**Background**

Integrators put conveyors, shelves and robot arms on driverless vehicles for factories and warehouses. They need a ready-made low-profile AGV chassis: a flat, self-driving base that carries such a top module and charges itself at a dock. About 150 are wanted a year.

**Goals**

- Carry 300 kg, with its centre up to 125 mm from the middle, at 1.5 m/s and up 5 % ramps.
- Keep driving across dips and humps of 10 mm.
- Turn on the spot within a 1,350 mm circle.
- Stop from full speed within 2 m, and protect people to ISO 3691-4.
- Work an 8-hour mixed shift on one charge.
- When dead, be pushed away by one person.
- Let one fitter with hand tools change a wheel drive in 30 minutes.

**Constraints**

- At most 1,150 mm long and 850 mm wide; load surface at most 360 mm above the floor. Modules stand 40 mm clear of it.
- Modules bolt down with twelve M8 screws, at (±425, ±300), (±425, ±200) and (±325, ±300) mm from the middle. They take 48 V at 10 A, a network link and a place in the stop circuit.
- Existing 48 V docks touch two flat contacts 34 mm apart, centred 141 mm above the floor, and two sensing contacts 20 mm apart between them.
- Loaded, it rides in goods lifts with a 500 kg limit.
- Indoors, on dry concrete.
- Works cost about 16,000 euros, with no more than 20,000 euros of tooling for the whole product.
- The maker is a sheet-metal and welding shop with two fitters for final assembly and no large presses.

The designer's answer:

**What the floor and the load ask**

x runs toward the charging end, which I call the rear; sizes are in mm. I budget 120 kg for the vehicle. Adding up the pieces gives nearer 138 kg, so I calculate with 438 kg loaded.

- Ramp, starting at 0.2 m/s²: 438 × (9.81 × 0.05 + 0.2) + 1.5 % rolling drag = 367 N.
- Stop at 1 m/s²: 438 N, and 1.5² / 2 = 1.13 m of braking.

**Turning in 1,350 mm**

1. *Driven axle in the middle.* Two wheels at x 0 steer by their speed difference, and four castors carry the corners. An axle at one end, at x 385, would sweep 2 × √(885² + 330²) = 1,889 mm.

2. *Body 1,000 × 750 with 45 mm corners.* The full 1,150 × 850 with such corners sweeps 1,378 mm. This one sweeps 2 × √(500² + 330²) = 1,198 mm and still holds the module screws at x ±425.

**Keeping the driven wheels pressed down**

3. *Rockers, not springs.* Six rigid wheels would leave the driven pair hanging over a dip. Springs would have to keep 438 / 0.4 = 1,095 N on that pair for a loaded stop at a friction of 0.4, which is most of the empty vehicle's 1,350 N. So a rocker on each side joins the drive wheel to the front castor, and the wheel's share grows with the load. The pivot lies at x -180. With 410 kg of load and frame centred, the pivots take 385/565 of it, 2,740 N, and the wheels 205/385 of that, 1,460 N, plus their own weight. With the load 150 back I estimate 1,140 N, which grips 456 N at a friction of 0.4.

4. *Travel of ±10 at the wheel, ended by rubber.* A 10 mm dip turns the rocker 1.5° and the frame 0.5° the other way: 2.0° of the 3.2° available. Steel stops act at 16 down and about 20 up.

5. *Rocker plate between wheel and castor.* It is 12 mm S355. The tyre's middle runs 59 outside it and the castor 49 inside, so their twists on the pivot largely cancel. The pin is 20 mm 42CrMo4 in two bronze bushes.

**Driving and holding on a ramp**

6. *Motor and reducer in line with the wheel.* On a 250 mm tyre, 367 N asks 23 N m a wheel. A 1.27 N m servo through 25:1 at 94 % gives 30 N m, and 60 at peak; swinging all castors round takes an estimated 39. At 1.5 m/s the motor turns at 2,865 rpm, under its 3,000. The reducer's taper roller bearings carry the wheel. The 2 N m brakes hold 2 × 50 / 0.125 = 800 N against 215 N of slope pull.

**Carrying 300 kg under a low deck**

7. *Welded frame of 30 × 2 square tube on a 3 mm base plate.* Modules bolt to 8 mm pads in the frame, so the deck is only squeezed, not bent. With the load's centre 125 off toward a front corner (80 in x, 96 in y), that pad takes 41 % of it, 1,205 N, 167 beyond its column: 201 N m on 1,800 mm³ is 112 MPa, even if the end beam gives no help.

8. *Aluminium deck, 10 mm.* It weighs about 18 kg; steel would weigh 53 and use up much of the lift's margin.

9. *Castors rated at 400 kg up to 4 km/h, and 240 kg at top speed.* On a twisted floor one rear castor carries that end alone. With the load 125 back and the castors trailing inward, that is (305 × 300 + 180 × 110) / 540 = 206 kg.

**Seeing round a closed body**

10. *Two laser scanners at diagonal corners, in a slot round each end.* Outside the corners they would see more, but take the first knock. In the slot each sees 237°. Four ultrasonic sensors at each end watch the shadow there.

11. *Scanners hang from the frame, not the covers,* on dowelled brackets, so their aim survives when a cover comes off.

**Covers within the tooling budget**

12. *Laser-cut, bent sheet.* Injection moulds for end covers of this size would cost more than the whole 20,000 euros. Bent 1.5 mm sheet needs no tool of its own. Besides the welding fixtures, the tyre mould is the one dedicated tool.

13. *One plug per end cover.* It mates as the cover is lifted into place. The cover is let down 36 and drawn off under its scanner, with no lead to undo.

**Power, stopping and cables**

14. A 48 V, 30 Ah lithium iron phosphate pack gives 1,440 Wh, or 180 W for 8 hours. A tray, and a strap over foam pads, hold its 16 kg against its own weight in any direction. A lockable two-pole isolator cuts both battery and charge path.

15. Stop buttons, scanners, ultrasonic sensors and the module's loop feed a safety relay in two channels. Motors brake on a watched ramp, then the spring brakes close. A key switch with its own small battery frees them on a dead vehicle.

16. Long runs lie in or beside two ducts, just below and inboard of the upper rails. Motor cables loop above the motors, so the free span takes up the swing.

**Making, at 150 a year**

- Frame tubes, deck bearer, rocker stops and side posts: S235, sawn, welded in a fixture.
- Base plate, pads, lugs, tabs, stools, battery tray, isolator bracket, keeper and console plates: S235, laser cut, bent where needed. Lugs are reamed in line and pad threads cut after welding, since heat moves them.
- Rockers: laser cut; boss and castor pad welded on, then the reducer seat bored.
- End skins, their ribs and side panels: S355, laser cut, bent where needed. Slot sheets and wheel arches: DC01, likewise.
- Deck, hatch, console and scanner brackets: 6061, milled.
- Wheel centres: 6061, turned; solid rubber cured on.
- Pivot pins: turned, hardened, ground.
- Charging bars: copper, milled; posts and probe pins turned. Their holder is milled acetal, its backing laser cut.
- Electronics tray: 5052, laser cut.
- Battery strap: S235, laser cut and bent; foam pads and gaskets cut from sheet.
- Bought: motors, reducers, drives, castors, bushes, buffers, battery, scanners, sensors, rail devices, computer, switches, connectors and screws. The circuit board is etched and populated.

**Assembly and service**

1. Weld, ream, tap and coat the frame.
2. Fit lower buffers and gyroscope; slide in the rockers; fit shims, pins, keepers and upper buffers.
3. Join motors to reducers on the bench and put them through the rockers from outside.
4. Fit castors, drives, ducts, the wired electronics tray and the isolator.
5. Hang the scanners; fit the bench-wired end covers.
6. Fit wheels, battery and console; test on stands.
7. Fit deck, hatch and side panels; calibrate.

A wheel drive comes out after its side panel and wheel. Battery and rail fuses need the deck off, and so the module too.

**Check against the brief**

- Payload 300 kg: met on the level at steady speed, as a static load, at 112 of S235's 235 MPa and 206 of 240 kg on the worst castor. Fatigue of the rail's weld at the column, humps included, has to be worked out. So has a full-speed stop on the level: the estimate below, scaled from 1.49 to 1 m/s², gives 236 kg, too near the 240. Missed at full speed on sites with ramps: braking down one, charging end first, on a twisted floor with the load 125 back puts an estimated 250 kg on one rear castor, over its top-speed rating. The speed monitor can't tell a ramp from the level, so on such a site it is set to hold 4 km/h everywhere, where a castor may carry 400 kg. For full speed between the ramps it would have to recognise them; how has to be worked out.
- Speed 1.5 m/s: met by the motors on sites without ramps, 2,865 of 3,000 rpm, with that stop still open; missed on the others, which are held to 4 km/h. Ramp 5 %: met at 4 km/h, 23 of 30 N m.
- Dips and humps of 10 mm: travel met, 2.0° of 3.2°; getting the castors over steep ones is to be tested.
- Circle: met, 1,217 over the stop buttons. Length over contacts, socket cap and sensors: met, 1,017. Width over screw heads: met, 757.
- Load surface: met, 320. Console: met, 33 above it at the bridging plug, of 40, but a module needs an opening there for its plugs and the buttons. Can the buyer's modules have one? The model draws the console's buttons, sockets and lamps 2 above their seats, with their nuts in its floor; they must come down by 2.
- Module screws and dock contacts: met, at the given places. Network link and stop loop: met, by sockets in the console. Module supply: fuse and socket are rated for just the 10 A; their heating in the closed body has to be worked out.
- Lift limit: met by estimate, 438 kg; weigh the first vehicle.
- Stopping within 2 m: to be tested; 1.125 m plus 0.675 m of reaction makes 1.80 m. The field reaches no further, so it must grow by the scanner's measuring error. Down a 5 % ramp the same stop asks 438 + 215 - 64 = 589 N, over the 456 N of grip with the load back: on a site with ramps, at 4 km/h, the motors therefore brake at 0.5 m/s². That asks 219 + 215 - 64 = 370 N and takes 1.11² / (2 × 0.5) = 1.23 m, or 1.73 m with the 0.45 s that the fields allow for reaction. The fields there reach 1.8 m, before the same addition. The model still brakes at 1 m/s² on every stop.
- ISO 3691-4: missed. The scan plane, about 216 up, passes over a person lying down, and a shadow about 250 deep along each side is unseen. Turns on the spot are sounded first and held to 0.3 m/s at the corners, but the site's risk assessment can't make up for the rest: scanners and slot must come down until they see a lying person, though the dock contacts sit close beneath, and each side needs ultrasonic sensors like those at the ends. Height and places have to be worked out.
- 8 hours: to be tested; I estimate 145 W on average without a module, of the 180 W there are. A module that draws its full 10 A shortens the shift to 1,440 / (145 + 480) = 2.3 hours. Which average draw does the buyer need over the 8?
- Pushing by one person, drive change in 30 minutes: to be tested, above all whether the motor's three plugs can be reached with the deck on.
- Cost and tooling: not costed, which must be done before release. Bent covers, sawn tube and bought drive units serve it.
- Shop: no large press needed, as the longest skin bend, 652 of 1.5 mm S355, takes about 90 kN. Two fitters' hours for 150 a year have to be worked out.

Still open: the rear castors are unsprung, so one lifts when the floor twists by 3 mm or more. With the load 125 back, the pivot beside the other then keeps only (204 - 206 × 225 / 282) / 2 = 20 kg, and its drive wheel slips in a hard stop. How these castors can follow the floor has to be worked out. A 300 kg load more than 245 forward leans the frame onto its buffers and lifts the rear castors.

**Open points, not yet in the model that follows**

- Lower scanners, side sensors, longer fields, rear castors, weld fatigue, seating of the console's fittings: hold up release.
- Gentler braking for ramps: holds up release to sites that have them.
- Recognising ramps: holds up full speed on sites that have them.
- Module's average draw: holds up release, since above 180 - 145 = 35 W the battery must grow.

design.py (build123d, millimetres) builds the pieces and their assembly, and ends with product, the parts list, where each made piece names the folder of its shop programs. Its other words: bodies: what moves as one, the first standing still; joins: how the copies of a body hold; joints: a tree, each at 0 in the pose drawn; stops: copies that meet at the end of a range; couples: gears, screws, belts and cables; rolls: how it runs on the floor; cables: drawn only; order: each copy with the way it comes from, and how far; show: about six seconds of the product at work; along: threaded on before the wire is fixed; carries: the load of its use; yearly: how many are made in a year; spec: the ratings, loads, sizes and flows of such a product; drives: what moves each axis; tools: tool points with their payload. Part 1 of 4:

FILE: design.py
"""Low-profile AGV chassis: two middle drive wheels on rockers, four castors, a welded tube frame and sheet covers."""

import math

from build123d import *


SIDES = (1, -1)  # left (+y) and right; charging end (+x) and front
QUADRANTS = [(sx, sy) for sx in SIDES for sy in SIDES]
UP = (Align.CENTER, Align.CENTER, Align.MIN)
DOWN = (Align.CENTER, Align.CENTER, Align.MAX)
CLEAR = {3: 3.4, 4: 4.5, 5: 5.5, 6: 6.6, 8: 9}  # ISO 273 clearance holes
PITCH = {3: 0.5, 4: 0.7, 5: 0.8, 6: 1, 8: 1.25}
LEAD_IN = 0.5


def mirrored(*points):
    """Each point in all four quadrants."""
    return [(sx * x, sy * y) for x, y in points for sx, sy in QUADRANTS]


def ring(diameter, count, start=0):
    """Points on a bolt circle."""
    turns = [math.radians(start + 360 * k / count) for k in range(count)]
    return [(diameter / 2 * math.cos(a), diameter / 2 * math.sin(a)) for a in turns]


# ---------------------------------------------------------------- Body
LENGTH, WIDTH, CORNER = 1000, 750, 45
END, SIDE = LENGTH / 2, WIDTH / 2
SKIRT_Z = 45
DECK_TOP, DECK_T = 320, 10
DECK_Z = DECK_TOP - DECK_T
SKIN_T, SKIN_R = 1.5, 2.5
SKIN_TOP = DECK_Z - 1.5
SLOT_LOW, SLOT_HIGH = 178, 233
SLOT_X = 275  # where the scanning slot begins
SLOT_WALL = [(SLOT_X, SIDE - SKIN_T), (384, 325), (467, 242)]
SLOT_TIP = 2.5  # land at the pointed ends of floor and ceiling
COVER_X = 261  # edge of the end covers
SEAM = 2
COVER_FLANGE, COVER_RETURN, COVER_HEM, COVER_LIP, LIP_RELIEF = 29, 9, 5, 28, 2  # inner flanges
COVER_DROP = 36  # an end cover is let down so far, which draws its plug and lets it pass under its lidar, and then drawn off; deck and lidar stay on
COVER_HOLES = {4: 8, 5: 9}  # under heavy washers, they let a cover lie 2 mm off the welded frame's holes
LIP_HALF = SIDE - CORNER - 4
LIP_SCREWS = [(END - 16, y) for y in (-110, 0, 110)]  # between the lower rails, where the base plate is stiff
PANEL_FLANGE = 12
PANEL_SCREW_X = 246
CLINCH_NUTS = {5: (6.4, 8.7, 2), 6: (8.7, 11, 4)}  # hole, body, height
RIB_W, RIB_L, RIB_DROP = 20, 520, 8  # stiffens the free top edge of the upper band

# Deck, hatch and console
PAYLOAD_HOLES, PAYLOAD_D = [(425, 300), (425, 200), (325, 300)], 16
DECK_SCREWS, DECK_CBORE_D, DECK_CBORE = [(325, 355), (480, 150)], 9, 6.5
ACCESSORY_HOLES = [(x, s * 225) for x in (-450, 150, 450) for s in SIDES]  # M5
CONSOLE_X, CONSOLE_L, CONSOLE_W, CONSOLE_H, CONSOLE_CORNER = 336, 140, 300, 41, 5
CONSOLE_GAP, OPENING_R = 10, 4  # corner radius of the opening
CONSOLE_WALL, CONSOLE_TOP, CONSOLE_POCKET_R = 4, 9, 25
PANEL_THREAD, PANEL_HOLE, SIGNAL_THREAD, SIGNAL_HOLE = 22, 22.3, 19, 19.2  # IEC 60947-5-1 mounting hole, and that of 19 mm lamps
CONSOLE_PITCH = 50
CONSOLE_GRID = [(row * CONSOLE_PITCH / 2, k * CONSOLE_PITCH) for row in SIDES for k in range(-2, 3)]
CONSOLE_HOLES = [(28, PANEL_HOLE, CONSOLE_GRID[:7]), (24, SIGNAL_HOLE, CONSOLE_GRID[7:])]  # well, hole in its floor, places
CONSOLE_WELL = 6  # each well is shut by a sealed button, socket or lamp that lies just under the top
CONSOLE_FLOOR = CONSOLE_TOP - CONSOLE_WELL
LABEL_HOLES, LABEL_D, LABEL_DEEP = [(0, -2.5 * CONSOLE_PITCH), (0, -1.5 * CONSOLE_PITCH)], 4, 5
CONSOLE_SCREWS = mirrored((CONSOLE_L / 2 - 7, CONSOLE_W / 2 - 7))
CONSOLE_FOOT_D, CONSOLE_FOOT_HOLE = 8, 8.5  # a foot round each screw stands on the console plate, through the gasket, and sets its squeeze
BUTTON_SPOTS, MODULE_SPOTS, SIGNAL_SPOTS = CONSOLE_GRID[:2] + CONSOLE_GRID[5:7], CONSOLE_GRID[2:5], CONSOLE_GRID[7:]
BUTTON_DEEP, MODULE_SOCKET_DEEP, SIGNAL_DEEP = 37, 26, 30
BARREL_D, BARREL_L, RELEASE_TURN = 14, 22, 45  # the brake release's lock, with its key out
MODULE_BORE, MODULE_INSERT, MODULE_FACE, MODULE_FLOOR, MODULE_PINS = 16, 12, 4, -8, ring(7, 4, 45)
NOTCH_W, HATCH_GAP, FINGER_ROOM = 262, 2, 12  # the last between console and hatch
HATCH_L, HATCH_W = END - CONSOLE_X - CONSOLE_L / 2 - FINGER_ROOM, NOTCH_W - 2 * HATCH_GAP
HATCH_X = END - HATCH_L / 2
DRAIN_Y, DRAIN_W, DRAIN_DEEP = (NOTCH_W - HATCH_GAP) / 2, 12, 3  # a channel along each seam of the hatch
HATCH_SLIDE = 20  # fingers behind the hatch slide it so far out over the end face, where the hand takes it from below
HATCH_STUDS, STUD_SLOT = [(-10, s * 100) for s in SIDES], 7.5  # they run in slots of the console plate
HATCH_MAGNETS = [(x, s * 114) for x in (-30, 11) for s in SIDES]  # they stay on the plate and clear of the gasket as it slides
MAGNET_D, MAGNET_H, MAGNET_PLAY, HATCH_LAND = 10, 5, 0.1, 4
LEDGE_T, LEDGE_X, LEDGE_W = 3, (240, 400, 432, 497), (426, 352, 284)  # the console plate stays on the frame when the deck lifts off
LEDGE_SEAL_T, LEDGE_SEAL_GAP = 3, 2  # free and fitted: it floors the gutter round the console, which spills out over the end face
LEDGE_TOP = DECK_Z - LEDGE_SEAL_GAP
CONSOLE_WINDOW, HATCH_WINDOW, HATCH_WINDOW_X = (100, 260), (60, 180), 452
TAB, TAB_AT, TAB_SCREWS, TAB_COUNTERSINK = 50, (265, 220), [(s * 13, -16) for s in SIDES], 9
BLIND_M4 = 7.2  # thread depth under hatch and console

# Sensors, stop buttons and charging contacts
SONAR_Z, SONAR_PITCH, SONAR_D, SONAR_RISE, SONAR_RIM = 277, 188, 32, 3, 2.5
SONAR_Y = [(k - 1.5) * SONAR_PITCH for k in range(4)]  # the row in the front end
SONAR_THREAD, SONAR_DEEP = 24, 22
STOP_Z, STOP_BEZEL, STOP_BEZEL_H, STOP_HEAD, STOP_RISE, STOP_TRAVEL = 273, 48, 6, 31, 13, 4
STOP_DEEP = 47
LIDAR_AT, LIDAR_D, LIDAR_LOW = (445, 320), 66, 200
LIDAR_BODY, LIDAR_BODY_R, LIDAR_BODY_H, LIDAR_HOLE = 76, 25, 45.5, 72
LIDAR_SCREWS = mirrored((24, 24))
GASKET, GASKET_T = 78, 6  # on the lidar's shoulder, squeezed to 4 as the cover is drawn up
BRACKET_T, BRACKET_CBORE_D, BRACKET_CBORE, BRACKET_EAR, BRACKET_R = 18, 8, 8, 20, 6
BRACKET_SCREWS = [(-22, s * 47) for s in SIDES]  # driven from below, beside the lidar
BRACKET_DOWELS, DOWEL_D, DOWEL_L, DOWEL_TIGHT, DOWEL_PLAY = [(22, 0), (-10, 0)], 6, 24, 0.012, 0.05
BRACKET_NOTCH = (12, 17)  # room for the tip of a payload screw
CONTACT_Z, HOLDER_W, HOLDER_H, HOLDER_T, HOLDER_R = 141, 120, 66, 3, 4
WINDOW_W, WINDOW_H, WINDOW_R, HOLDER_BOSS, HOLDER_POCKET, BACKING_T = 104, 54, 5, 1.2, 2, 6
BAR_L, BAR_W, BAR_T, BAR_R, BAR_EDGE, BAR_PITCH = 110, 18, 12, 3, 1, 34
BAR_SCREW_Y, BAR_THREAD, BAR_PLAY = 40, 8, 0.3
BAR_SCREWS = mirrored((BAR_SCREW_Y, BAR_PITCH / 2))
TERMINAL_SPOTS, TERMINAL_D, TERMINAL_L, TERMINAL_HOLE = [(-22, s * BAR_PITCH / 2) for s in SIDES], 10, 17, 10.5  # the contact posts, which clamp the lugs metal to metal
PROBE_SPOTS, PROBE_D, PROBE_H = [(s * 10, 0) for s in SIDES], 7, 7
PROBE_STUD, PROBE_THREAD, PROBE_HOLE = 17, 9, 4.2
SOCKET_Y, SOCKET_Z, SOCKET_FLANGE, SOCKET_T, CAP_D, CAP_TOP = -150, 82, 40, 4, 34, 14
SOCKET_BODY, SOCKET_DEEP, SOCKET_NOSE, SOCKET_NOSE_TOP = 24, 22, 28, 11
SOCKET_SCREWS = mirrored((15.5, 15.5))
SOCKET_NOTCH = (40, 40)  # in the base plate, for the socket and its leads as the cover is let down
ANTENNA_THREAD, ANTENNA_DEEP = 16, 14  # sunk in the front slot, outside the lidar's view

# ---------------------------------------------------------------- Frame
BASE_Z, BASE_T = SKIRT_Z + SKIN_T, 3
BASE_TOP = BASE_Z + BASE_T
TUBE, TUBE_WALL, TUBE_R = 30, 2, 4
VENT_D, VENT_AT = 3.3, 21  # vents the closed tubes; in the columns it takes a duct screw
PAD_T = 8
PAD_Z = DECK_Z - PAD_T
TAB_T = LEDGE_TOP - LEDGE_T - PAD_Z
LOWER_Z, UPPER_Z = BASE_TOP + TUBE / 2, PAD_Z - TUBE / 2
LOWER_Y, UPPER_Y, MID_X, END_X = 120, 230, 225, 448
POST, POST_T, POST_SCREW_END, FLANGE_SCREW_Z = 30, 4, 19, 45
POST_L, POST_MID = PAD_Z - BASE_TOP, (PAD_Z + BASE_TOP) / 2
PANEL_SCREW_Z = [POST_MID + s * (POST_L / 2 - POST_SCREW_END) for s in SIDES]
FLANGE_SCREWS = [(sy * (SIDE - SKIN_T - POST / 2), POST_MID + sz * FLANGE_SCREW_Z) for sy, sz in QUADRANTS]
BEARER_W = 25
WELL_L, WELL_W, WELL_T, WELL_Z = 2 * LOWER_Y - TUBE, 54, 3, 274  # the isolator's bracket ties the two stubs of the beam under the hatch
PAD_OUTLINE = [(245, 340), (305, 340), (305, 222), (405, 222), (405, 185), (440, 185), (465, 143), (490, 143), (490, 325), (453, 362), (245, 362)]
PAD_WINDOW_AT, PAD_WINDOW = (370, 284), (60, 76)
WHEEL_NOTCH_L, WHEEL_NOTCH_Y, CASTOR_OPENING = 230, 300, 178
CASTOR_SWING = 6  # the front openings are so much longer, for a castor that its rocker lets down
ARCH_L, ARCH_Y, ARCH_TOP, ARCH_T, ARCH_DOOR = 280, (296, 369), 276, 1, (124, 206)  # keeps what the tyre throws from the electrics; the door's width and top
BASE_WINDOW_AT, BASE_WINDOW = (-125, 0), (120, 150)  # air comes in under the battery, and leaves under the deck's edge

# ---------------------------------------------------------------- Running gear
WHEEL_D, WHEEL_W, WHEEL_FACE_Y = 250, 50, 358
AXLE_Z = WHEEL_D / 2
GROOVES, GROOVE_W, GROOVE_DEEP, GROOVE_L, SHOULDER = 64, 4.5, 3, 21, 1.5
RIM_D, RIM_T, WEB_T, WEB_R = 220, 6, 8, 4

CASTOR_X, CASTOR_Y, CASTOR_H = 385, 225, 128
CASTOR_D, CASTOR_W, CASTOR_WEB, CASTOR_TRAIL, CASTOR_RACE, CASTOR_AXLE = 100, 28, 15, 25, 70, 12
CASTOR_PLATE, CASTOR_PLATE_T = (100, 90), 6
CASTOR_SCREWS = mirrored((40, 35))
STOOL_T, STOOL_R, STOOL_SPAN, STOOL_W = 8, 12, 180, 94
CASTOR_PAD, CASTOR_PAD_T, CASTOR_PAD_SHIFT = 110, 10, 7

# Rockers
PIVOT_X, ROCKER_T, ROCKER_Y = -180, 12, 274  # the pin draws out between side post and wheel arch
ARM = -PIVOT_X
ROCKER_FACE_Y = ROCKER_Y + ROCKER_T / 2
WHEEL_TRAVEL, HARD_TRAVEL = 10, 16  # at the wheel: up and down to the buffers, and down to the steel behind them; the horn's finger rises as far
BUFFER_D, BUFFER_H, BUFFER_THREAD, BUFFER_ARM = 25, 30, 8, 114
BUFFER_TAB_X, BUFFER_TAB_Y, BUFFER_TAB_T = (-48, 18), (218, 290), 10  # under the upper rail; the upper buffer hangs from it, over the axle
BUFFER_TAB_Z = UPPER_Z - TUBE / 2 - BUFFER_TAB_T
ROCKER_LOW = AXLE_Z - BASE_TOP - BUFFER_H - WHEEL_TRAVEL * BUFFER_ARM / ARM
ROCKER_SWING = round(math.degrees(math.atan(WHEEL_TRAVEL / ARM)), 1)
ROCKER_EYE, ROCKER_BACK, ROCKER_WAIST, ROCKER_TAIL, ROCKER_TAIL_X = 59, 48, 24, 28, -420
HORN_X = (-42, -24, 16)  # its finger is the steel stop, its seat meets the upper buffer
CLAMP_HOLES = [(ARM - 95, 0), (ARM - 15, 76)]  # they hold the rocker down while its eye is bored
HARD_STOP_L = round(BUFFER_ARM * WHEEL_TRAVEL / HARD_TRAVEL) + PIVOT_X + MID_X - TUBE / 2
BOSS_D, BOSS_L, BOSS_EDGE = 40, 50, 0.8  # with its bushes it passes the column
PIN_D, PIN_PLAY, PIN_FLAT, PIN_EDGE = 20, 0.04, 6, 1
BUSH_D, BUSH_TIGHT, BUSH_L, BUSH_FLANGE, BUSH_T, END_PLAY = 26, 0.04, 20, 32, 3, 0.1
SHIM_D, SHIM_T = 28, 1  # DIN 988, picked from 0.2 to 2 to suit the welded lugs; the bushes' flanges run on them
LUG_X, LUG_T, LUG_TOP = (TUBE / 2 - MID_X - PIVOT_X, 22), 10, 22
LUG_GAP = BOSS_L + 2 * (BUSH_T + SHIM_T + END_PLAY)
KEEPER_L, KEEPER_H, KEEPER_T = 20, 42, 4
KEEPER_SLOT = KEEPER_T + 0.3
KEEPER_SCREWS = [(0, -PIN_FLAT - drop) for drop in (14, 32)]
PIN_IN, PIN_OUT = LUG_GAP + 2 * LUG_T + 3, KEEPER_T + 6  # either side of the outer lug's face

# Drive unit, measured outward from the rocker's outer face
# The reducer's own bearings carry the wheel. Joined to its motor, it goes through the rocker's eye from outside.
EYE_D, EYE_SPIGOT, FIT = 90, 11, 0.03
REDUCER_FLANGE, REDUCER_FLANGE_T, REDUCER_BOLTS, REDUCER_D = 116, 8, ring(104, 8, 22.5), 84
REDUCER_BACK, ADAPTER_L, ADAPTER = 52, 28, 62
SPIGOT_D, MOTOR_SQUARE, MOTOR_BOLTS, SHAFT_D = 50, 60, ring(70, 4, 45), 14  # 60 mm servo flange
WHEEL_SEAT = WHEEL_FACE_Y - WEB_T - ROCKER_FACE_Y
OUTPUT_D, OUTPUT_THREAD, PILOT_D, PILOT_L, WHEEL_BOLTS = 72, 12, 40, 6, ring(56, 6)
KEY_B, KEY_L, KEY_T1, KEY_T2, MOTOR_KEY_Z = 5, 25, 3, 2.3, 16.5  # DIN 6885 A
RATIO, MOTOR_SHAFT = 25, 30
STATOR_L, BRAKE_L, ENCODER_L, MOTOR_TAIL_D = 88, 34, 24, 56
MOTOR_TORQUE, REDUCER_EFFICIENCY, TOP_SPEED = 1.27, 0.94, 1500  # N m; mm/s

# ---------------------------------------------------------------- Electrics
BATTERY_X, BATTERY_L, BATTERY_W, BATTERY_H = -175, 210, 330, 170
CRADLE_T, CRADLE_RIM, CRADLE_PLAY = 2, 20, 1
BATTERY_Z = BASE_TOP + TUBE + CRADLE_T
STRAP_T, STRAP_W, STRAP_LEG_Y, STRAP_FOOT_Y = 3, 50, 173, 189  # its feet pass between the ducts
STRAP_SCREWS = mirrored((15, 182))
BATTERY_PAD_Y, BATTERY_PAD_L, BATTERY_PAD_T, SQUEEZE = 135, 50, 6, 2
STRAP_TOP = BATTERY_Z + BATTERY_H + BATTERY_PAD_T - SQUEEZE + STRAP_T
DRIVE_X, DRIVE_Y, DRIVE_L, DRIVE_W, DRIVE_H, EAR_T = 132, 220, 140, 84, 34, 3
DRIVE_SCREWS = mirrored((64, 30))
RESISTOR_AT, RESISTOR_L, RESISTOR_W, RESISTOR_H, RESISTOR_SCREWS = (176, 315), 98, 47, 26, [(0, 42), (0, -42)]
ISOLATOR_FLANGE, ISOLATOR_FLANGE_T, ISOLATOR_D, ISOLATOR_DEEP, ISOLATOR_SCREWS = 48, 4, 40, 36, mirrored((18, 18))
FUSE_Y, FUSE_L, FUSE_W, FUSE_H, FUSE_SCREWS = 58, 40, 26, 20, [(0, 25), (0, -25)]  # the charge fuse, beside the isolator
GYRO_L, GYRO_W, GYRO_H, GYRO_SCREWS = 44, 66, 22, [(0, 27), (0, -27)]
STANDOFF_H, STANDOFF_THREAD, TRAY_T, TRAY_X, TRAY_W = 60, 14, 4, (46, 418), 336
TRAY_Z = BASE_TOP + STANDOFF_H
TRAY_TOP = TRAY_Z + TRAY_T
STANDOFFS = [(x, s * 90) for x in (53, 178, 310) for s in SIDES]
RAIL_W, RAIL_H, RAIL_T, RAIL_BACK = 35, 7.5, 1, 27  # EN 60715 top-hat rail
POWER_RAIL, CONTROL_RAIL, NETWORK_RAIL = (106, 0, 330), (250, 0, 330), (-360, 0, 100)  # x, y, length; the last lies on the base plate
RAIL_SCREWS, NETWORK_SCREWS = ([(x, y + k * (length / 2 - 25)) for x, y, length in rails for k in (-1, 0, 1)] for rails in ((POWER_RAIL, CONTROL_RAIL), (NETWORK_RAIL,)))
MODULE_L, SHOULDER_H, TERMINAL_ROWS, END_STOP_W = 90, 48, (24, 38, 10), 8
COMPUTER_AT, COMPUTER_L, COMPUTER_W, COMPUTER_H = (374, 88), 80, 130, 55
COMPUTER_SCREWS = mirrored((COMPUTER_L / 2 - 10, COMPUTER_W / 2 + 6))
BOARD_AT, BOARD_L, BOARD_W, BOARD_T, BOARD_CORNER, BOARD_RISE = (371, -102), 90, 120, 1.6, 3, 10
BOARD_SCREWS = mirrored((BOARD_L / 2 - 5, BOARD_W / 2 - 5))
BOARD_ROWS = {-1: ("front sonar", "right drive", "left drive", "gyroscope", "battery", "coil", "supply"), 1: ("rear sonar", "module", "start", "probe 1", "probe 2", "computer", "monitor")}
PLUG_X, PLUG_PITCH, PLUG_H = 38, 14, 7
BOARD_PLUGS = {name: (side * PLUG_X, (k - 3) * PLUG_PITCH) for side, row in BOARD_ROWS.items() for k, name in enumerate(row)} | {"pilot": (14, -52), "signals": (-14, -51)}
DUCT_L, DUCT_W, DUCT_H, DUCT_T, DUCT_SLOT, DUCT_PITCH = 660, 25, 30, 1.5, 10, 45
DUCT_Z = UPPER_Z - TUBE / 2 - VENT_AT

# Every lead of an end cover ends in one plug on its slot wall, which enters a receptacle under the beam as the cover is lifted into place
CONNECTOR_Y, CONNECTOR_L, CONNECTOR_W = -175, 46, 26
CONNECTOR_NOSE, CONNECTOR_ENTRY, CONNECTOR_GAP, CONNECTOR_LEAD_IN = (20, 40), 10, 2.5, 3  # gap and lead-in take up the cover's 2 mm
RECEPTACLE_H, RECEPTACLE_BACK, RECEPTACLE_SCREWS = 22, 22, [s * 16 for s in SIDES]
RECEPTACLE_Z = UPPER_Z - TUBE / 2 - RECEPTACLE_H
PLUG_TAB_Z, PLUG_TAB_T, PLUG_TAB_L, PLUG_SCREWS = 222, 3, 70, [(0, s * 29) for s in SIDES]
PLUG_EAR_T, PLUG_TAIL = 4, 22

# Rail devices: width, height, length of the nose, terminal columns, terminal rows, sockets on top
MODULES = {
    "Main fuse": (27, 75, 45, (0,), 1, ()),
    "Distribution block": (64, 56, 45, (24, 8, -8, -24), 2, ()),
    "Contactor": (36, 68, 45, (9, -9), 3, (0, 14)),
    "Precharge relay": (22, 68, 45, (0,), 1, (0,)),
    "Charge diode": (27, 72, 45, (0,), 2, ()),
    "Module fuse": (18, 66, 45, (0,), 1, ()),
    "Control fuse": (36, 66, 45, (9, -9), 1, ()),
    "Converter 24 V": (52, 62, 45, (0,), 1, ()),
    "Converter 12 V": (35, 62, 45, (0,), 1, ()),
    "Safety relay": (60, 100, 60, (22, 8, -8, -22), 2, ()),
    "Speed monitor": (23, 100, 60, (0,), 2, (-12, 12)),
    "Brake relay": (36, 66, 45, (9, -9), 2, (-14, 0, 14)),
    "Release battery": (40, 90, 70, (0,), 1, ()),
    "Network switch": (30, 75, 90, (0,), 2, (-34, -17, 0, 17, 34)),
    "Wireless client": (28, 80, 90, (0,), 1, (-20, 20)),
}
POWER_ROW = ["Main fuse", "Module fuse", "Contactor", "Contactor", "Precharge relay", "Distribution block", "Charge diode", "Contactor", "Control fuse"]
CONTROL_ROW = ["Safety relay", "Speed monitor", "Brake relay", "Release battery", "Distribution block", "Converter 24 V", "Converter 12 V"]
NETWORK_ROW = ["Wireless client", "Network switch"]


# ================================================================ Shapes that several pieces share
def near(vertices, point):
    return min(vertices, key=lambda v: math.hypot(v.X - point[0], v.Y - point[1]))


def strip(points, t, r):
    """Section of a bent sheet: one face runs through the points, the metal lies to their left, r is the inside radius."""
    ways = [(Vector(b) - Vector(a)).normalized() for a, b in zip(points, points[1:])]
    pairs = list(zip([ways[0], *ways], [*ways, ways[-1]]))
    left = [Vector(p) + Vector(-(a + b).Y, (a + b).X) * (t / (1 + a.dot(b))) for p, (a, b) in zip(points, pairs)]
    with BuildSketch() as section:
        Polygon(*points, *[(q.X, q.Y) for q in reversed(left)], align=None)
        for p, q, (a, b) in list(zip(points, left, pairs))[1:-1]:
            outside, inside = (p, (q.X, q.Y)) if a.cross(b).Z > 0 else ((q.X, q.Y), p)
            fillet(near(section.vertices(), inside), r)
            fillet(near(section.vertices(), outside), r + t)
    return section.sketch


def round_the_end(half):
    """A line round one end of the body, from the right side to the left, given its left half from the side inward."""
    return [(x, -y) for x, y in half] + half[::-1]


def turned(outline):
    """A body of revolution about z through (diameter, z) points."""
    with BuildPart() as body:
        with BuildSketch(Plane.XZ):
            Polygon(*[(d / 2, z) for d, z in outline], align=None)
        revolve(axis=Axis.Z)
    return body.part


def bore(points, d, start, depth):
    """Plain holes along z in the piece that is being built, from start upward."""
    with Locations(*[(x, y, start) for x, y in points]):
        Cylinder(d / 2, depth, align=UP, mode=Mode.SUBTRACT)


def blind_threads(points, d, depth, start=0):
    """Tapped holes from start upward, with the tap drill's run-out and point."""
    core, full = d - PITCH[d], depth + 1.5 * PITCH[d]
    bore(points, d, start, depth)
    bore(points, core, start, full)
    with Locations(*[(x, y, start + full) for x, y in points]):
        Cone(core / 2, 0, 0.18 * core, align=UP, mode=Mode.SUBTRACT)


def facing(origin, z, x=None):
    """The place at origin whose z axis points along z."""
    return Location(Plane(origin, x_dir=x or ((0, 1, 0) if z[0] and not z[1] else (1, 0, 0)), z_dir=z))


def sockets(ports, d=7, boss=0):
    """Cable entries at (point, direction) pairs, each in a plug body if boss gives its length."""
    with Locations(*[facing(point, way) for point, way in ports]):
        if boss:
            Cylinder(d / 2 + 2, boss + 1, align=DOWN)
        Cylinder(d / 2, 5, align=DOWN, mode=Mode.SUBTRACT)


# ================================================================ Frame
LOWER_RAIL_L, CROSS_TUBE_L = 2 * END_X + TUBE, 2 * LOWER_Y - TUBE
OUTRIGGER_L = SIDE - SKIN_T - POST_T - LOWER_Y - TUBE / 2
COLUMN_L = UPPER_Z - LOWER_Z - TUBE
PAYLOAD_POST_L = UPPER_Z - TUBE / 2 - CASTOR_H - STOOL_T
UPPER_RAIL_L, END_BEAM_L, MIDDLE_BEAM_L = 2 * END_X - TUBE, 2 * UPPER_Y + TUBE, 2 * UPPER_Y - TUBE
BEAM_STUB_L = (END_BEAM_L - WELL_L) / 2
BEAM_STUB_Y = (WELL_L + BEAM_STUB_L) / 2
END_BEAM_SCREWS = [CONNECTOR_Y + y for y in RECEPTACLE_SCREWS]
BEAM_STUB_SCREWS = [BEAM_STUB_Y + y for y in END_BEAM_SCREWS]
WELL_THREADS = ISOLATOR_SCREWS + [(x, FUSE_Y + y) for x, y in FUSE_SCREWS]  # M4
BUFFERS = [(PIVOT_X + BUFFER_ARM, s * ROCKER_Y) for s in SIDES]
DEVICE_HOLES = GYRO_SCREWS + [(DRIVE_X + x, s * DRIVE_Y + y) for s in SIDES for x, y in DRIVE_SCREWS]
DEVICE_HOLES += [(RESISTOR_AT[0] + x, s * RESISTOR_AT[1] + y) for s in SIDES for x, y in RESISTOR_SCREWS]
LIP_HOLES = [(s * x, s * y) for s in SIDES for x, y in LIP_SCREWS]
STRAP_HOLES = [(BATTERY_X + x, y) for x, y in STRAP_SCREWS]
BASE_THREADS = DEVICE_HOLES + LIP_HOLES + STRAP_HOLES + NETWORK_SCREWS  # M4


def make_base_plate():
    with BuildPart() as plate:
        with BuildSketch() as plan:
            Rectangle(LENGTH - 8, WIDTH - 12)
            chamfer(plan.vertices(), CORNER)
            Rectangle(2 * COVER_X - 1, WIDTH - 2 * (SKIN_T + SKIN_R))  # wider under the side posts
            with Locations(*[(0, s * SIDE) for s in SIDES]):
                RectangleRounded(WHEEL_NOTCH_L, 2 * (SIDE - WHEEL_NOTCH_Y), 10, mode=Mode.SUBTRACT)
            with Locations(*[(CASTOR_X, s * CASTOR_Y) for s in SIDES]):
                Circle(CASTOR_OPENING / 2, mode=Mode.SUBTRACT)
            with Locations(*[(CASTOR_SWING / 2 - CASTOR_X, s * CASTOR_Y) for s in SIDES]):
                SlotCenterToCenter(CASTOR_SWING, CASTOR_OPENING, mode=Mode.SUBTRACT)
            with Locations((END, SOCKET_Y)):
                RectangleRounded(2 * SOCKET_NOTCH[0], SOCKET_NOTCH[1], 5, mode=Mode.SUBTRACT)
            with Locations(BASE_WINDOW_AT):
                with GridLocations(0, BASE_WINDOW[1] / 8, 1, 9):
                    SlotOverall(BASE_WINDOW[0], 10, mode=Mode.SUBTRACT)
        extrude(amount=BASE_T)
        bore(BASE_THREADS, 4, 0, BASE_T)
        bore(BUFFERS + STANDOFFS, CLEAR[6], 0, BASE_T)
    return plate.part


def tube(length, vented=True, screws=()):
    with BuildPart() as body:
        with BuildSketch():
            RectangleRounded(TUBE, TUBE, TUBE_R)
            RectangleRounded(TUBE - 2 * TUBE_WALL, TUBE - 2 * TUBE_WALL, TUBE_R - TUBE_WALL, mode=Mode.SUBTRACT)
        extrude(amount=length / 2, both=True)
        if vented:
            with Locations(facing((0, -TUBE / 2, length / 2 - VENT_AT), (0, 1, 0))):
                Cylinder(VENT_D / 2, 2 * TUBE_WALL, align=UP, mode=Mode.SUBTRACT)
        for z in screws:
            with Locations(facing((TUBE / 2, 0, z), (-1, 0, 0))):
                Cylinder(VENT_D / 2, 2 * TUBE_WALL, align=UP, mode=Mode.SUBTRACT)
    return body.part


def make_lower_rail():
    return tube(LOWER_RAIL_L, vented=False)


def make_cross_tube():
    return tube(CROSS_TUBE_L)


def make_outrigger():
    return tube(OUTRIGGER_L, vented=False)


def make_column():
    return tube(COLUMN_L)


def make_payload_post():
    return tube(PAYLOAD_POST_L)


def make_upper_rail():
    return tube(UPPER_RAIL_L)


def make_end_beam():
    return tube(END_BEAM_L, vented=False, screws=END_BEAM_SCREWS)


def make_beam_stub():
    return tube(BEAM_STUB_L, vented=False, screws=BEAM_STUB_SCREWS)


def make_middle_beam():
    return tube(MIDDLE_BEAM_L)


def make_deck_bearer():
    with BuildPart() as bearer:
        Box(BEARER_W, END_BEAM_L, PAD_T, align=UP)
    return bearer.part


def make_isolator_bracket():
    top = LEDGE_TOP - LEDGE_T - WELL_Z
    with BuildPart() as bracket:
        with BuildSketch(Plane.YZ):
            add(strip([(-WELL_L / 2, top), (-WELL_L / 2, -WELL_T), (WELL_L / 2, -WELL_T), (WELL_L / 2, top)], WELL_T, WELL_T))
        extrude(amount=WELL_W / 2, both=True)
        bore([(0, 0)], ISOLATOR_D + 0.5, -WELL_T, WELL_T)
        bore(WELL_THREADS, 4, -WELL_T, WELL_T)
    return bracket.part


def make_buffer_tab():
    with BuildPart() as tab:
        with BuildSketch():
            with Locations((sum(BUFFER_TAB_X) / 2, sum(BUFFER_TAB_Y) / 2 - ROCKER_Y)):
                RectangleRounded(BUFFER_TAB_X[1] - BUFFER_TAB_X[0], BUFFER_TAB_Y[1] - BUFFER_TAB_Y[0], 5)
        extrude(amount=BUFFER_TAB_T / 2, both=True)
        Hole(CLEAR[6] / 2)
    return tab.part


def make_wheel_arch():
    """The wall lies on z = 0, its y points up from the base plate, and three flanges stand round the tyre."""
    half, top, deep, relief = ARCH_L / 2, ARCH_TOP - BASE_TOP, ARCH_Y[1] - ARCH_Y[0], 3 * ARCH_T
    with BuildPart() as arch:
        with BuildSketch(Plane.XZ):
            add(strip([(-half, deep), (-half, 0), (half, 0), (half, deep)], ARCH_T, ARCH_T))
        extrude(amount=relief - top)
        with BuildSketch(Plane.YZ):
            add(strip([(top - 10, 0), (top, 0), (top, deep)], ARCH_T, ARCH_T))
        extrude(amount=half - relief, both=True)
        with BuildSketch():  # door for the reducer
            RectangleRounded(ARCH_DOOR[0], 2 * (ARCH_DOOR[1] - BASE_TOP), ARCH_DOOR[0] / 2 - 2)
        extrude(amount=ARCH_T, mode=Mode.SUBTRACT)
    return arch.part


def make_console_tab():
    with BuildPart() as tab:
        with BuildSketch():
            RectangleRounded(TAB, TAB, 4)
        extrude(amount=TAB_T)
        bore(TAB_SCREWS, 4, 0, TAB_T)
    return tab.part


def make_rocker_stop():
    with BuildPart() as bar:
        Box(HARD_STOP_L, ROCKER_T, BUFFER_H, align=UP)
    return bar.part


def make_side_post():
    with BuildPart() as post:
        with BuildSketch():
            Rectangle(POST, POST_T, align=Align.MIN)
            Rectangle(POST_T, POST, align=Align.MIN)
        extrude(amount=POST_L / 2, both=True)
        with Locations(*[facing((COVER_X - PANEL_SCREW_X, 0, z - POST_MID), (0, 1, 0)) for z in PANEL_SCREW_Z]):
            Cylinder(CLINCH_NUTS[6][0] / 2, POST_T, align=UP, mode=Mode.SUBTRACT)
        with Locations(*[facing((0, POST / 2, s * FLANGE_SCREW_Z), (1, 0, 0)) for s in SIDES]):
            Cylinder(COVER_HOLES[5] / 2, POST_T, align=UP, mode=Mode.SUBTRACT)
    return post.part


def on_lidar(points):
    """From the lidar's own axes (x toward the corner) to the body's."""
    c = math.sqrt(0.5)
    return [(LIDAR_AT[0] + c * (u - v), LIDAR_AT[1] + c * (u + v)) for u, v in points]


def pad(hand):
    with BuildPart() as plate:
        with BuildSketch() as plan:
            Polygon(*[(x, hand * y) for x, y in PAD_OUTLINE[::hand]], align=None)
            fillet(plan.vertices(), 5)
            with Locations((PAD_WINDOW_AT[0], hand * PAD_WINDOW_AT[1])):
                RectangleRounded(*PAD_WINDOW, 15, mode=Mode.SUBTRACT)
        extrude(amount=PAD_T)
        bore([(x, hand * y) for x, y in PAYLOAD_HOLES], 8, 0, PAD_T)
        bore([(x, hand * y) for x, y in DECK_SCREWS], 5, 0, PAD_T)
    return plate.part


def make_corner_pad():
    return pad(-1)


def make_lidar_pad():
    with BuildPart() as plate:
        add(pad(1))
        bore(on_lidar(BRACKET_SCREWS), 6, 0, PAD_T)
        with Locations(*[facing((x, y, 0), (0, 0, -1)) for x, y in on_lidar(BRACKET_DOWELS)]):
            CounterSinkHole((DOWEL_D + DOWEL_PLAY) / 2, DOWEL_D / 2 + LEAD_IN, counter_sink_angle=90)
    return plate.part


def make_castor_stool():
    half, foot = STOOL_SPAN / 2 + STOOL_T, BASE_TOP - CASTOR_H
    with BuildPart() as stool:
        with BuildSketch(Plane.XZ):
            add(strip([(half, foot), (half, STOOL_T), (-half, STOOL_T), (-half, foot)], STOOL_T, STOOL_R))
        extrude(amount=STOOL_W / 2, both=True)
        bore(CASTOR_SCREWS, 8, 0, STOOL_T)
    return stool.part


def make_pivot_lug():
    with BuildPart() as lug:
        with BuildSketch() as outline:
            with Locations((LUG_X[0], LUG_TOP)):
                Rectangle(LUG_X[1] - LUG_X[0], LUG_TOP + AXLE_Z - BASE_TOP, align=(Align.MIN, Align.MAX))
            fillet(outline.vertices().group_by(Axis.Y)[-1], 12)
        extrude(amount=LUG_T)
        for face in (facing((0, 0, LUG_T), (0, 0, 1)), facing((0, 0, 0), (0, 0, -1))):
            with Locations(face):
                CounterSinkHole(PIN_D / 2, PIN_D / 2 + LEAD_IN, counter_sink_angle=90)
        bore(KEEPER_SCREWS, 6, 0, LUG_T)
    return lug.part


def make_battery_tray():
    x, y = BATTERY_L / 2 + CRADLE_PLAY + CRADLE_T, BATTERY_W / 2 + CRADLE_PLAY + CRADLE_T
    with BuildPart() as tray:
        for plane, half, other in ((Plane.XZ, x, y), (Plane.YZ, y, x)):
            with BuildSketch(plane):
                add(strip([(-half, CRADLE_RIM), (-half, 0), (half, 0), (half, CRADLE_RIM)], CRADLE_T, CRADLE_T))
            extrude(amount=other - 4 * CRADLE_T, both=True)
        with BuildSketch():
            RectangleRounded(BATTERY_L - 70, 2 * LOWER_Y - 70, 15)
        extrude(amount=CRADLE_T, mode=Mode.SUBTRACT)
    return tray.part


# ================================================================ Rocker
def make_rocker():
    seat, tail = CASTOR_H + CASTOR_PAD_T - AXLE_Z, ROCKER_TAIL_X - PIVOT_X
    heel, knee = CASTOR_PAD / 2 + 3 - CASTOR_X - PIVOT_X, -BOSS_D / 2 - 2
    finger, cushion = (BUFFER_TAB_Z - AXLE_Z - gap for gap in (HARD_TRAVEL, BUFFER_H + WHEEL_TRAVEL))
    back, step, front = (ARM + x for x in HORN_X)
    with BuildPart() as rocker:
        with BuildSketch() as outline:
            Polygon(
                (tail, seat), (heel, seat), (knee, -ROCKER_LOW), (ARM, -ROCKER_LOW), (front, 0), (front, cushion), (step, cushion), (step, finger), (back, finger),
                (ARM - ROCKER_EYE - 10, ROCKER_WAIST), (0, ROCKER_BACK), (heel, ROCKER_BACK), (tail, ROCKER_TAIL), align=None,
            )
            with Locations((ARM, 0)):
                Circle(ROCKER_EYE)
            fillet([v for v in outline.vertices() if abs(v.Y) > 1], 5)
            Circle(BOSS_D / 2 + 0.15, mode=Mode.SUBTRACT)
        extrude(amount=ROCKER_T)
        for face in (facing((ARM, 0, ROCKER_T), (0, 0, 1)), facing((ARM, 0, 0), (0, 0, -1))):
            with Locations(face):
                CounterSinkHole(EYE_D / 2, EYE_D / 2 + LEAD_IN, counter_sink_angle=90)
        with Locations((ARM, 0)):
            bore(REDUCER_BOLTS, 5, 0, ROCKER_T)
        bore(CLAMP_HOLES, CLEAR[6], 0, ROCKER_T)
    return rocker.part


def sleeve(inside, outside, length, edge=LEAD_IN):
    with BuildPart() as body:
        Cylinder(outside / 2, length, align=UP)
        Hole(inside / 2)
        chamfer(body.edges().filter_by(GeomType.CIRCLE), edge)
    return body.part


def make_pivot_boss():
    return sleeve(BUSH_D, BOSS_D, BOSS_L, BOSS_EDGE)


def make_castor_pad():
    with BuildPart() as plate:
        with BuildSketch():
            with Locations((0, CASTOR_PAD_SHIFT)):
                RectangleRounded(CASTOR_PAD, CASTOR_PAD, 8)
            Circle(22, mode=Mode.SUBTRACT)
        extrude(amount=CASTOR_PAD_T)
        bore(CASTOR_SCREWS, 8, 0, CASTOR_PAD_T)
    return plate.part


def make_pivot_pin():
    with BuildPart() as pin:
        with Locations((0, 0, -PIN_IN)):
            Cylinder((PIN_D - PIN_PLAY) / 2, PIN_IN + PIN_OUT, align=UP)
        chamfer(pin.edges().filter_by(GeomType.CIRCLE), PIN_EDGE)
        with Locations((0, -PIN_FLAT, 0)):  # slot for the keeper
            Box(PIN_D, PIN_D, KEEPER_SLOT, align=(Align.CENTER, Align.MAX, Align.MIN), mode=Mode.SUBTRACT)
    return pin.part


def make_keeper_plate():
    with BuildPart() as keeper:
        with BuildSketch():
            with Locations((0, -PIN_FLAT - 0.1 - KEEPER_H / 2)):
                RectangleRounded(KEEPER_L, KEEPER_H, 3)
        extrude(amount=KEEPER_T)
        bore(KEEPER_SCREWS, CLEAR[6], 0, KEEPER_T)
    return keeper.part


def make_pivot_bush():
    with BuildPart() as bush:
        Cylinder((BUSH_D + BUSH_TIGHT) / 2, BUSH_L - BUSH_T, align=DOWN)
        Cylinder(BUSH_FLANGE / 2, BUSH_T, align=UP)
        Hole(PIN_D / 2)
        rims = bush.edges().filter_by(GeomType.CIRCLE).group_by(Axis.Z)
        chamfer(rims[0] + rims[-1], 0.6)
    return bush.part


def make_pivot_shim():
    return turned([(PIN_D, 0), (SHIM_D, 0), (SHIM_D, SHIM_T), (PIN_D, SHIM_T)])


def make_buffer_plate():
    with BuildPart() as plate:
        Cylinder(BUFFER_D / 2 - 0.3, 2, align=UP)
        Cylinder(10 / 2, BUFFER_THREAD + 1, align=UP)
        bore([(0, 0)], 6, 0, BUFFER_THREAD)
    return plate.part


def make_buffer():
    with BuildPart() as rubber:
        with Locations((0, 0, 2)):
            Cylinder(BUFFER_D / 2, BUFFER_H - 2, align=UP)
        fillet(rubber.edges().group_by(Axis.Z)[-1], 10)
        bore([(0, 0)], 10, 0, BUFFER_THREAD + 1)
    return rubber.part


# ================================================================ Wheel
def make_wheel_centre():
    with BuildPart() as centre:
        with Locations((0, 0, WEB_T)):
            Cylinder(RIM_D / 2, WHEEL_W, align=DOWN)
        Cylinder(RIM_D / 2 - RIM_T, WHEEL_W, align=DOWN, mode=Mode.SUBTRACT)
        fillet(centre.edges().filter_by(GeomType.CIRCLE).filter_by_position(Axis.Z, -1, 1), WEB_R)
        Hole(PILOT_D / 2)
        chamfer([e for e in centre.edges().filter_by(GeomType.CIRCLE) if abs(e.radius - PILOT_D / 2) < 0.01], LEAD_IN)
        bore(WHEEL_BOLTS, CLEAR[6], 0, WEB_T)
    return centre.part


def make_tyre():
    with BuildPart() as tyre:
        Cylinder(WHEEL_D / 2, WHEEL_W)
        chamfer(tyre.edges().filter_by(GeomType.CIRCLE), SHOULDER)
        Hole(RIM_D / 2)
        for side in SIDES:  # the grooves of the two shoulders are staggered
            with Locations((0, 0, side * WHEEL_W / 2)):
                with PolarLocations(WHEEL_D / 2, GROOVES, start_angle=side * 90 / GROOVES):
                    Box(2 * GROOVE_DEEP, GROOVE_W, 2 * GROOVE_L, mode=Mode.SUBTRACT)
    return tyre.part


def make_key():
    with BuildPart() as key:
        with BuildSketch():
            SlotOverall(KEY_L, KEY_B)
        extrude(amount=KEY_B)
        chamfer(key.edges().group_by(Axis.Z)[0] + key.edges().group_by(Axis.Z)[-1], 0.3)
    return key.part


def key_place(z):
    """The floor of a keyseat in a shaft along z."""
    return facing((SHAFT_D / 2 - KEY_T1, 0, z), (1, 0, 0), (0, 0, 1))


def keyseat(z):
    with BuildPart() as room:
        with BuildSketch(Plane(key_place(z))):
            SlotOverall(KEY_L, KEY_B)
        extrude(amount=KEY_B)
    return room.part


def keyway(start, end):
    """Cuts the keyway of a hub along z."""
    with Locations((0, 0, start)):
        Box(SHAFT_D / 2 + KEY_T2, KEY_B, end - start, align=(Align.MIN, Align.CENTER, Align.MIN), mode=Mode.SUBTRACT)


# ================================================================ Reducer and motor, as bought; z points to the wheel
REDUCER_NOSE = WHEEL_SEAT - 5
REDUCER_ROOM = [(OUTPUT_D, REDUCER_NOSE), (OUTPUT_D, 44), (56, 44), (56, 0), (SHAFT_D, 0), (SHAFT_D, -15), (32, -15), (32, -41), (24, -41), (24, -48)]
MOTOR_PORTS = {name: ((0, 42, z), (0, 1, 0)) for name, z in (("power", 18 - STATOR_L), ("brake", -STATOR_L - BRAKE_L / 2), ("encoder", -STATOR_L - BRAKE_L - ENCODER_L / 2))}


def make_reducer_housing():
    with BuildPart() as housing:
        Cylinder(REDUCER_FLANGE / 2, REDUCER_FLANGE_T, align=UP)
        Cylinder(REDUCER_D / 2, REDUCER_NOSE, align=UP)
        Cylinder((EYE_D - FIT) / 2, EYE_SPIGOT, align=DOWN)
        rims = housing.edges().filter_by(GeomType.CIRCLE).group_by(Axis.Z)
        chamfer(rims[0] + rims[-1], 1)
        Cylinder(REDUCER_D / 2, REDUCER_BACK - ADAPTER_L, align=DOWN)
        with BuildSketch(Plane.XY.offset(-REDUCER_BACK)):  # motor adapter
            RectangleRounded(ADAPTER, ADAPTER, 5)
        extrude(amount=ADAPTER_L)
        add(turned([(0, REDUCER_NOSE), *[(d + 0.2, z) for d, z in REDUCER_ROOM], (SPIGOT_D, REDUCER_ROOM[-1][1]), (SPIGOT_D, -REDUCER_BACK), (0, -REDUCER_BACK)]), mode=Mode.SUBTRACT)
        bore(REDUCER_BOLTS, CLEAR[5], 0, REDUCER_FLANGE_T)
        bore(MOTOR_BOLTS, 5, -REDUCER_BACK, 12)
    return housing.part


def make_reducer_output():
    pilot, end = PILOT_D - FIT, WHEEL_SEAT + PILOT_L
    with BuildPart() as flange:
        add(turned([(0, 0.1), (56, 0.1), (56, 44.1), (OUTPUT_D, 44.1), (OUTPUT_D, WHEEL_SEAT), (pilot, WHEEL_SEAT), (pilot, end - 1), (pilot - 2, end), (0, end)]))
        bore(WHEEL_BOLTS, 6, WHEEL_SEAT - OUTPUT_THREAD, OUTPUT_THREAD)
    return flange.part


def make_reducer_input():
    floor = MOTOR_SHAFT + 1 - REDUCER_BACK
    with BuildPart() as hub:
        add(turned([(0, -0.3), (SHAFT_D, -0.3), (SHAFT_D, -15.1), (32, -15.1), (32, -40.9), (24, -40.9), (24, -48), (SHAFT_D + 1, -48), (SHAFT_D, -47.5), (SHAFT_D, floor), (0, floor)]))
        keyway(-REDUCER_BACK, floor)
    return hub.part


def motor_section():
    with BuildSketch() as section:
        Rectangle(MOTOR_SQUARE, MOTOR_SQUARE)
        with Locations(*mirrored((MOTOR_SQUARE / 2, MOTOR_SQUARE / 2))):  # room for the flange screws
            RectangleRounded(21, 21, 5, mode=Mode.SUBTRACT)
    return section.sketch


def make_motor_stator():
    with BuildPart() as stator:
        with BuildSketch():
            RectangleRounded(MOTOR_SQUARE, MOTOR_SQUARE, 4)
        extrude(amount=-8)
        extrude(motor_section(), amount=STATOR_L, dir=(0, 0, -1))
        Cylinder((SPIGOT_D - FIT) / 2, 3, align=UP)
        chamfer(stator.edges().group_by(Axis.Z)[-1], LEAD_IN)
        Hole(15.1 / 2)
        bore([(0, 0)], 31, -72, 56)
        bore(MOTOR_BOLTS, CLEAR[5], -8, 8)
        sockets([MOTOR_PORTS["power"]], 9, 12)
    return stator.part

def make_motor_rotor():
    tail = 8 - STATOR_L - BRAKE_L - ENCODER_L
    d = SHAFT_D - 0.01
    with BuildPart() as rotor:
        add(turned([(0, tail), (8, tail), (8, -STATOR_L + 1), (15, -STATOR_L + 1), (15, -71.9), (30, -71.9), (30, -16.1), (15, -16.1), (15, 3), (d, 3), (d, MOTOR_SHAFT - 0.8), (d - 1.6, MOTOR_SHAFT), (0, MOTOR_SHAFT)]))
        add(keyseat(MOTOR_KEY_Z), mode=Mode.SUBTRACT)
    return rotor.part


def make_motor_brake():
    with BuildPart() as brake:
        with BuildSketch(Plane.XY.offset(-STATOR_L)):
            Circle(MOTOR_TAIL_D / 2)
            Circle(8.2 / 2, mode=Mode.SUBTRACT)
        extrude(amount=-BRAKE_L)
        sockets([MOTOR_PORTS["brake"]], 6, 15)
    return brake.part


def make_motor_encoder():
    with BuildPart() as cap:
        with Locations((0, 0, -STATOR_L - BRAKE_L)):
            Cylinder(MOTOR_TAIL_D / 2, ENCODER_L, align=DOWN)
            fillet(cap.edges().group_by(Axis.Z)[0], 3)
            Cylinder(8.2 / 2, ENCODER_L - 7, align=DOWN, mode=Mode.SUBTRACT)
        sockets([MOTOR_PORTS["encoder"]], 7, 15)
    return cap.part


# ================================================================ Castor, as bought; the plate's top is z = 0
CASTOR_AXIS = (-CASTOR_TRAIL, 0, CASTOR_D / 2 - CASTOR_H)


def make_castor_plate():
    with BuildPart() as plate:
        with BuildSketch():
            RectangleRounded(*CASTOR_PLATE, 6)
        extrude(amount=-CASTOR_PLATE_T)
        add(turned([(0, 0), (CASTOR_RACE, 0), (CASTOR_RACE, -14), (20, -14), (20, -19), (30, -19), (30, -22), (0, -22)]))  # upper race and king pin
        bore(CASTOR_SCREWS, CLEAR[8], -CASTOR_PLATE_T, CASTOR_PLATE_T)
    return plate.part


def make_castor_fork():
    with BuildPart() as fork:
        with BuildSketch(Plane.XZ):
            with Locations((CASTOR_AXIS[0], CASTOR_AXIS[2])):
                Circle(15)
            with Locations((0, -26)):
                Rectangle(CASTOR_RACE - 8, 2)
            make_hull()
        extrude(amount=CASTOR_WEB / 2, both=True)
        add(turned([(20.2, -14.1), (CASTOR_RACE, -14.1), (CASTOR_RACE, -24), (CASTOR_RACE - 4, -26), (0, -26), (0, -22.1), (30.2, -22.1), (30.2, -18.9), (20.2, -18.9)]))
        with Locations(facing(CASTOR_AXIS, (0, 1, 0))):
            Cylinder(CASTOR_AXLE / 2 + 0.05, CASTOR_WEB, mode=Mode.SUBTRACT)
    return fork.part


def make_castor_wheels():
    with BuildPart() as wheels:
        with Locations(*[facing((CASTOR_AXIS[0], s * (CASTOR_WEB / 2 + 0.3), CASTOR_AXIS[2]), (0, s, 0)) for s in SIDES]) as hubs:
            Cylinder(CASTOR_D / 2, CASTOR_W, align=UP)
        fillet(wheels.edges().filter_by(GeomType.CIRCLE), 3)
        with Locations(*[hub * Pos(0, 0, CASTOR_W) for hub in hubs.locations]):
            Cylinder(CASTOR_D / 2 - 10, 4, align=DOWN, mode=Mode.SUBTRACT)
            Cylinder(10, 4, align=DOWN)
        with Locations(facing(CASTOR_AXIS, (0, 1, 0))):
            Cylinder(CASTOR_AXLE / 2, CASTOR_WEB + CASTOR_W)
    return wheels.part


# ================================================================ Covers; both ends are drawn as the one at +x
def on_end(y, z):
    return Location(Plane((END, y, z), x_dir=(0, 1, 0), z_dir=(1, 0, 0)))


STOP_PLACE = Location(Plane((END - CORNER / 2, CORNER / 2 - SIDE, STOP_Z), x_dir=(1, 1, 0), z_dir=(1, -1, 0)))


def band(low, high, flange):
    """A strip bent round the end of the body, with an inner flange at each side."""
    with BuildPart() as skin:
        with BuildSketch(Plane.XY.offset(low)):
            add(strip(round_the_end([(COVER_X, SIDE - flange), (COVER_X, SIDE), (END - CORNER, SIDE), (END, SIDE - CORNER)]), SKIN_T, SKIN_R))
        extrude(amount=high - low)
    return skin.part


def make_upper_skin():
    with BuildPart() as skin:
        add(band(SLOT_HIGH, SKIN_TOP, COVER_RETURN))
        with Locations(*[on_end(y, SONAR_Z) for y in SONAR_Y]):
            Cylinder(SONAR_THREAD / 2 + 0.2, 4 * SKIN_T, mode=Mode.SUBTRACT)
        with Locations(STOP_PLACE):  # the button at the front end
            Cylinder(PANEL_HOLE / 2, 4 * SKIN_T, mode=Mode.SUBTRACT)
    return skin.part


def make_skin_rib():
    with BuildPart() as rib:
        with BuildSketch() as plan:
            Rectangle(RIB_W, RIB_L, align=(Align.MAX, Align.CENTER))
            chamfer(plan.vertices().group_by(Axis.X)[0], RIB_W / 2)
        extrude(amount=SKIN_T)
    return rib.part


def make_front_end_skin():
    with BuildPart() as skin:
        add(band(SKIRT_Z, SLOT_HIGH, COVER_FLANGE))
        with Locations((COVER_X, 0, BASE_TOP + COVER_DROP + 1)):  # the flanges clear the base plate as the cover is let down
            Box(20, WIDTH - 2 * COVER_HEM, 2 * COVER_DROP, align=DOWN, mode=Mode.SUBTRACT)
        with Locations(*[facing((COVER_X, y, z), (1, 0, 0)) for y, z in FLANGE_SCREWS]):
            Cylinder(CLINCH_NUTS[5][0] / 2, 4 * SKIN_T, mode=Mode.SUBTRACT)
        with Locations((SLOT_X, 0, SLOT_LOW)):  # scanning slot
            Box(END, LENGTH, DECK_TOP, align=(Align.MIN, Align.CENTER, Align.MIN), mode=Mode.SUBTRACT)
        with Locations((END, 0, SKIRT_Z)):  # lip under the base plate, between reliefs
            Box(10, 2 * (LIP_HALF + LIP_RELIEF), SKIN_T + SKIN_R + 1, align=UP, mode=Mode.SUBTRACT)
        with BuildSketch(Plane.XZ):
            add(strip([(END - COVER_LIP, SKIRT_Z), (END, SKIRT_Z), (END, SKIRT_Z + 10)], SKIN_T, SKIN_R))
        extrude(amount=LIP_HALF, both=True)
        bore(LIP_SCREWS, COVER_HOLES[4], SKIRT_Z, SKIN_T)
    return skin.part


def make_charging_end_skin():
    with BuildPart() as skin:
        add(make_front_end_skin())
        with BuildSketch(Plane.YZ.offset(END)):
            with Locations((0, CONTACT_Z)):
                RectangleRounded(WINDOW_W, WINDOW_H, WINDOW_R)
            with Locations((SOCKET_Y, SOCKET_Z)):
                Circle(SOCKET_BODY / 2 + 0.2)
                with Locations(*SOCKET_SCREWS):
                    Circle(CLEAR[3] / 2)
        extrude(amount=-SKIN_T, mode=Mode.SUBTRACT)
    return skin.part


def make_slot_wall():
    with BuildPart() as wall:
        extrude(strip(round_the_end(SLOT_WALL), SKIN_T, SKIN_R), amount=SLOT_HIGH - SLOT_LOW + 2 * SKIN_T, dir=(0, 0, 1))
    return wall.part


ANTENNA_PLACE = facing((SLOT_WALL[-1][0], 0, (SLOT_HIGH - SLOT_LOW) / 2 + SKIN_T), (1, 0, 0))


def make_antenna_wall():
    with BuildPart() as wall:
        add(make_slot_wall())
        with Locations(ANTENNA_PLACE):
            Cylinder(ANTENNA_THREAD / 2 + 0.2, 4 * SKIN_T, mode=Mode.SUBTRACT)
    return wall.part


def make_slot_floor():
    inset = SKIN_T * math.tan(math.radians(22.5))
    with BuildSketch() as core:
        Polygon(*round_the_end(SLOT_WALL), align=None)
        fillet([v for v in core.vertices() if v.X > SLOT_X + 1], SKIN_R + SKIN_T)
    with BuildPart() as floor:
        with BuildSketch() as plan:
            Polygon(*round_the_end([(SLOT_X + SLOT_TIP, SIDE - SKIN_T), (END - CORNER - inset, SIDE - SKIN_T), (END - SKIN_T, SIDE - CORNER - inset)]), align=None)
            fillet([v for v in plan.vertices() if v.X > SLOT_X + SLOT_TIP + 1], SKIN_R)
            add(core.sketch, mode=Mode.SUBTRACT)
        extrude(amount=SKIN_T)
    return floor.part


def make_slot_ceiling():
    with BuildPart() as ceiling:
        add(make_slot_floor())
        bore([LIDAR_AT], LIDAR_HOLE, 0, SKIN_T)
    return ceiling.part


def make_plug_tab():
    with BuildPart() as tab:
        with BuildSketch() as plan:
            Rectangle(2 * (SLOT_WALL[-1][0] - SKIN_T - END_X), PLUG_TAB_L)
            fillet(plan.vertices().group_by(Axis.X)[0], 4)
            RectangleRounded(CONNECTOR_W + 1, CONNECTOR_L + 1, 2, mode=Mode.SUBTRACT)
        extrude(amount=PLUG_TAB_T)
        bore(PLUG_SCREWS, 4, 0, PLUG_TAB_T)
    return tab.part


PANEL_SCREWS = [(s * PANEL_SCREW_X, z) for s in SIDES for z in PANEL_SCREW_Z]


def make_side_panel():
    with BuildPart() as panel:
        with BuildSketch(Plane.YZ):
            add(strip([(-PANEL_FLANGE, SKIRT_Z), (0, SKIRT_Z), (0, SKIN_TOP), (-PANEL_FLANGE, SKIN_TOP)], SKIN_T, SKIN_R))
        extrude(amount=COVER_X - SEAM, both=True)
        with BuildSketch(Plane.XZ):
            with Locations(*PANEL_SCREWS):
                Circle(8 / 2)  # wide, to set the seams
        extrude(amount=SKIN_T, mode=Mode.SUBTRACT)
    return panel.part


# ================================================================ Deck
def deck_outline():
    with BuildSketch() as plan:
        Rectangle(LENGTH, WIDTH)
        chamfer(plan.vertices(), CORNER)
        with Locations((CONSOLE_X, 0)):
            RectangleRounded(CONSOLE_L + 2 * CONSOLE_GAP, CONSOLE_W + 2 * CONSOLE_GAP, OPENING_R, mode=Mode.SUBTRACT)
        with Locations((END, 0)):
            Rectangle(2 * (END - CONSOLE_X), NOTCH_W, mode=Mode.SUBTRACT)
    return plan.sketch


def drains(x):
    """Cuts the channels along the hatch's seams, from x outward."""
    with Locations(*[(x, s * DRAIN_Y, DECK_T) for s in SIDES]):
        Box(END, DRAIN_W, DRAIN_DEEP, align=(Align.MIN, Align.CENTER, Align.MAX), mode=Mode.SUBTRACT)


def make_deck():
    with BuildPart() as deck:
        extrude(deck_outline(), amount=DECK_T, dir=(0, 0, 1))
        bore(mirrored(*PAYLOAD_HOLES), PAYLOAD_D, 0, DECK_T)
        with Locations(*[(x, y, DECK_T) for x, y in mirrored(*DECK_SCREWS)]):
            CounterBoreHole(CLEAR[5] / 2, DECK_CBORE_D / 2, DECK_CBORE)
        bore(ACCESSORY_HOLES, 5, 0, DECK_T)
        drains(CONSOLE_X)
    return deck.part


MAGNET_POCKET = MAGNET_H - LEDGE_SEAL_GAP  # the magnets are the hatch's feet
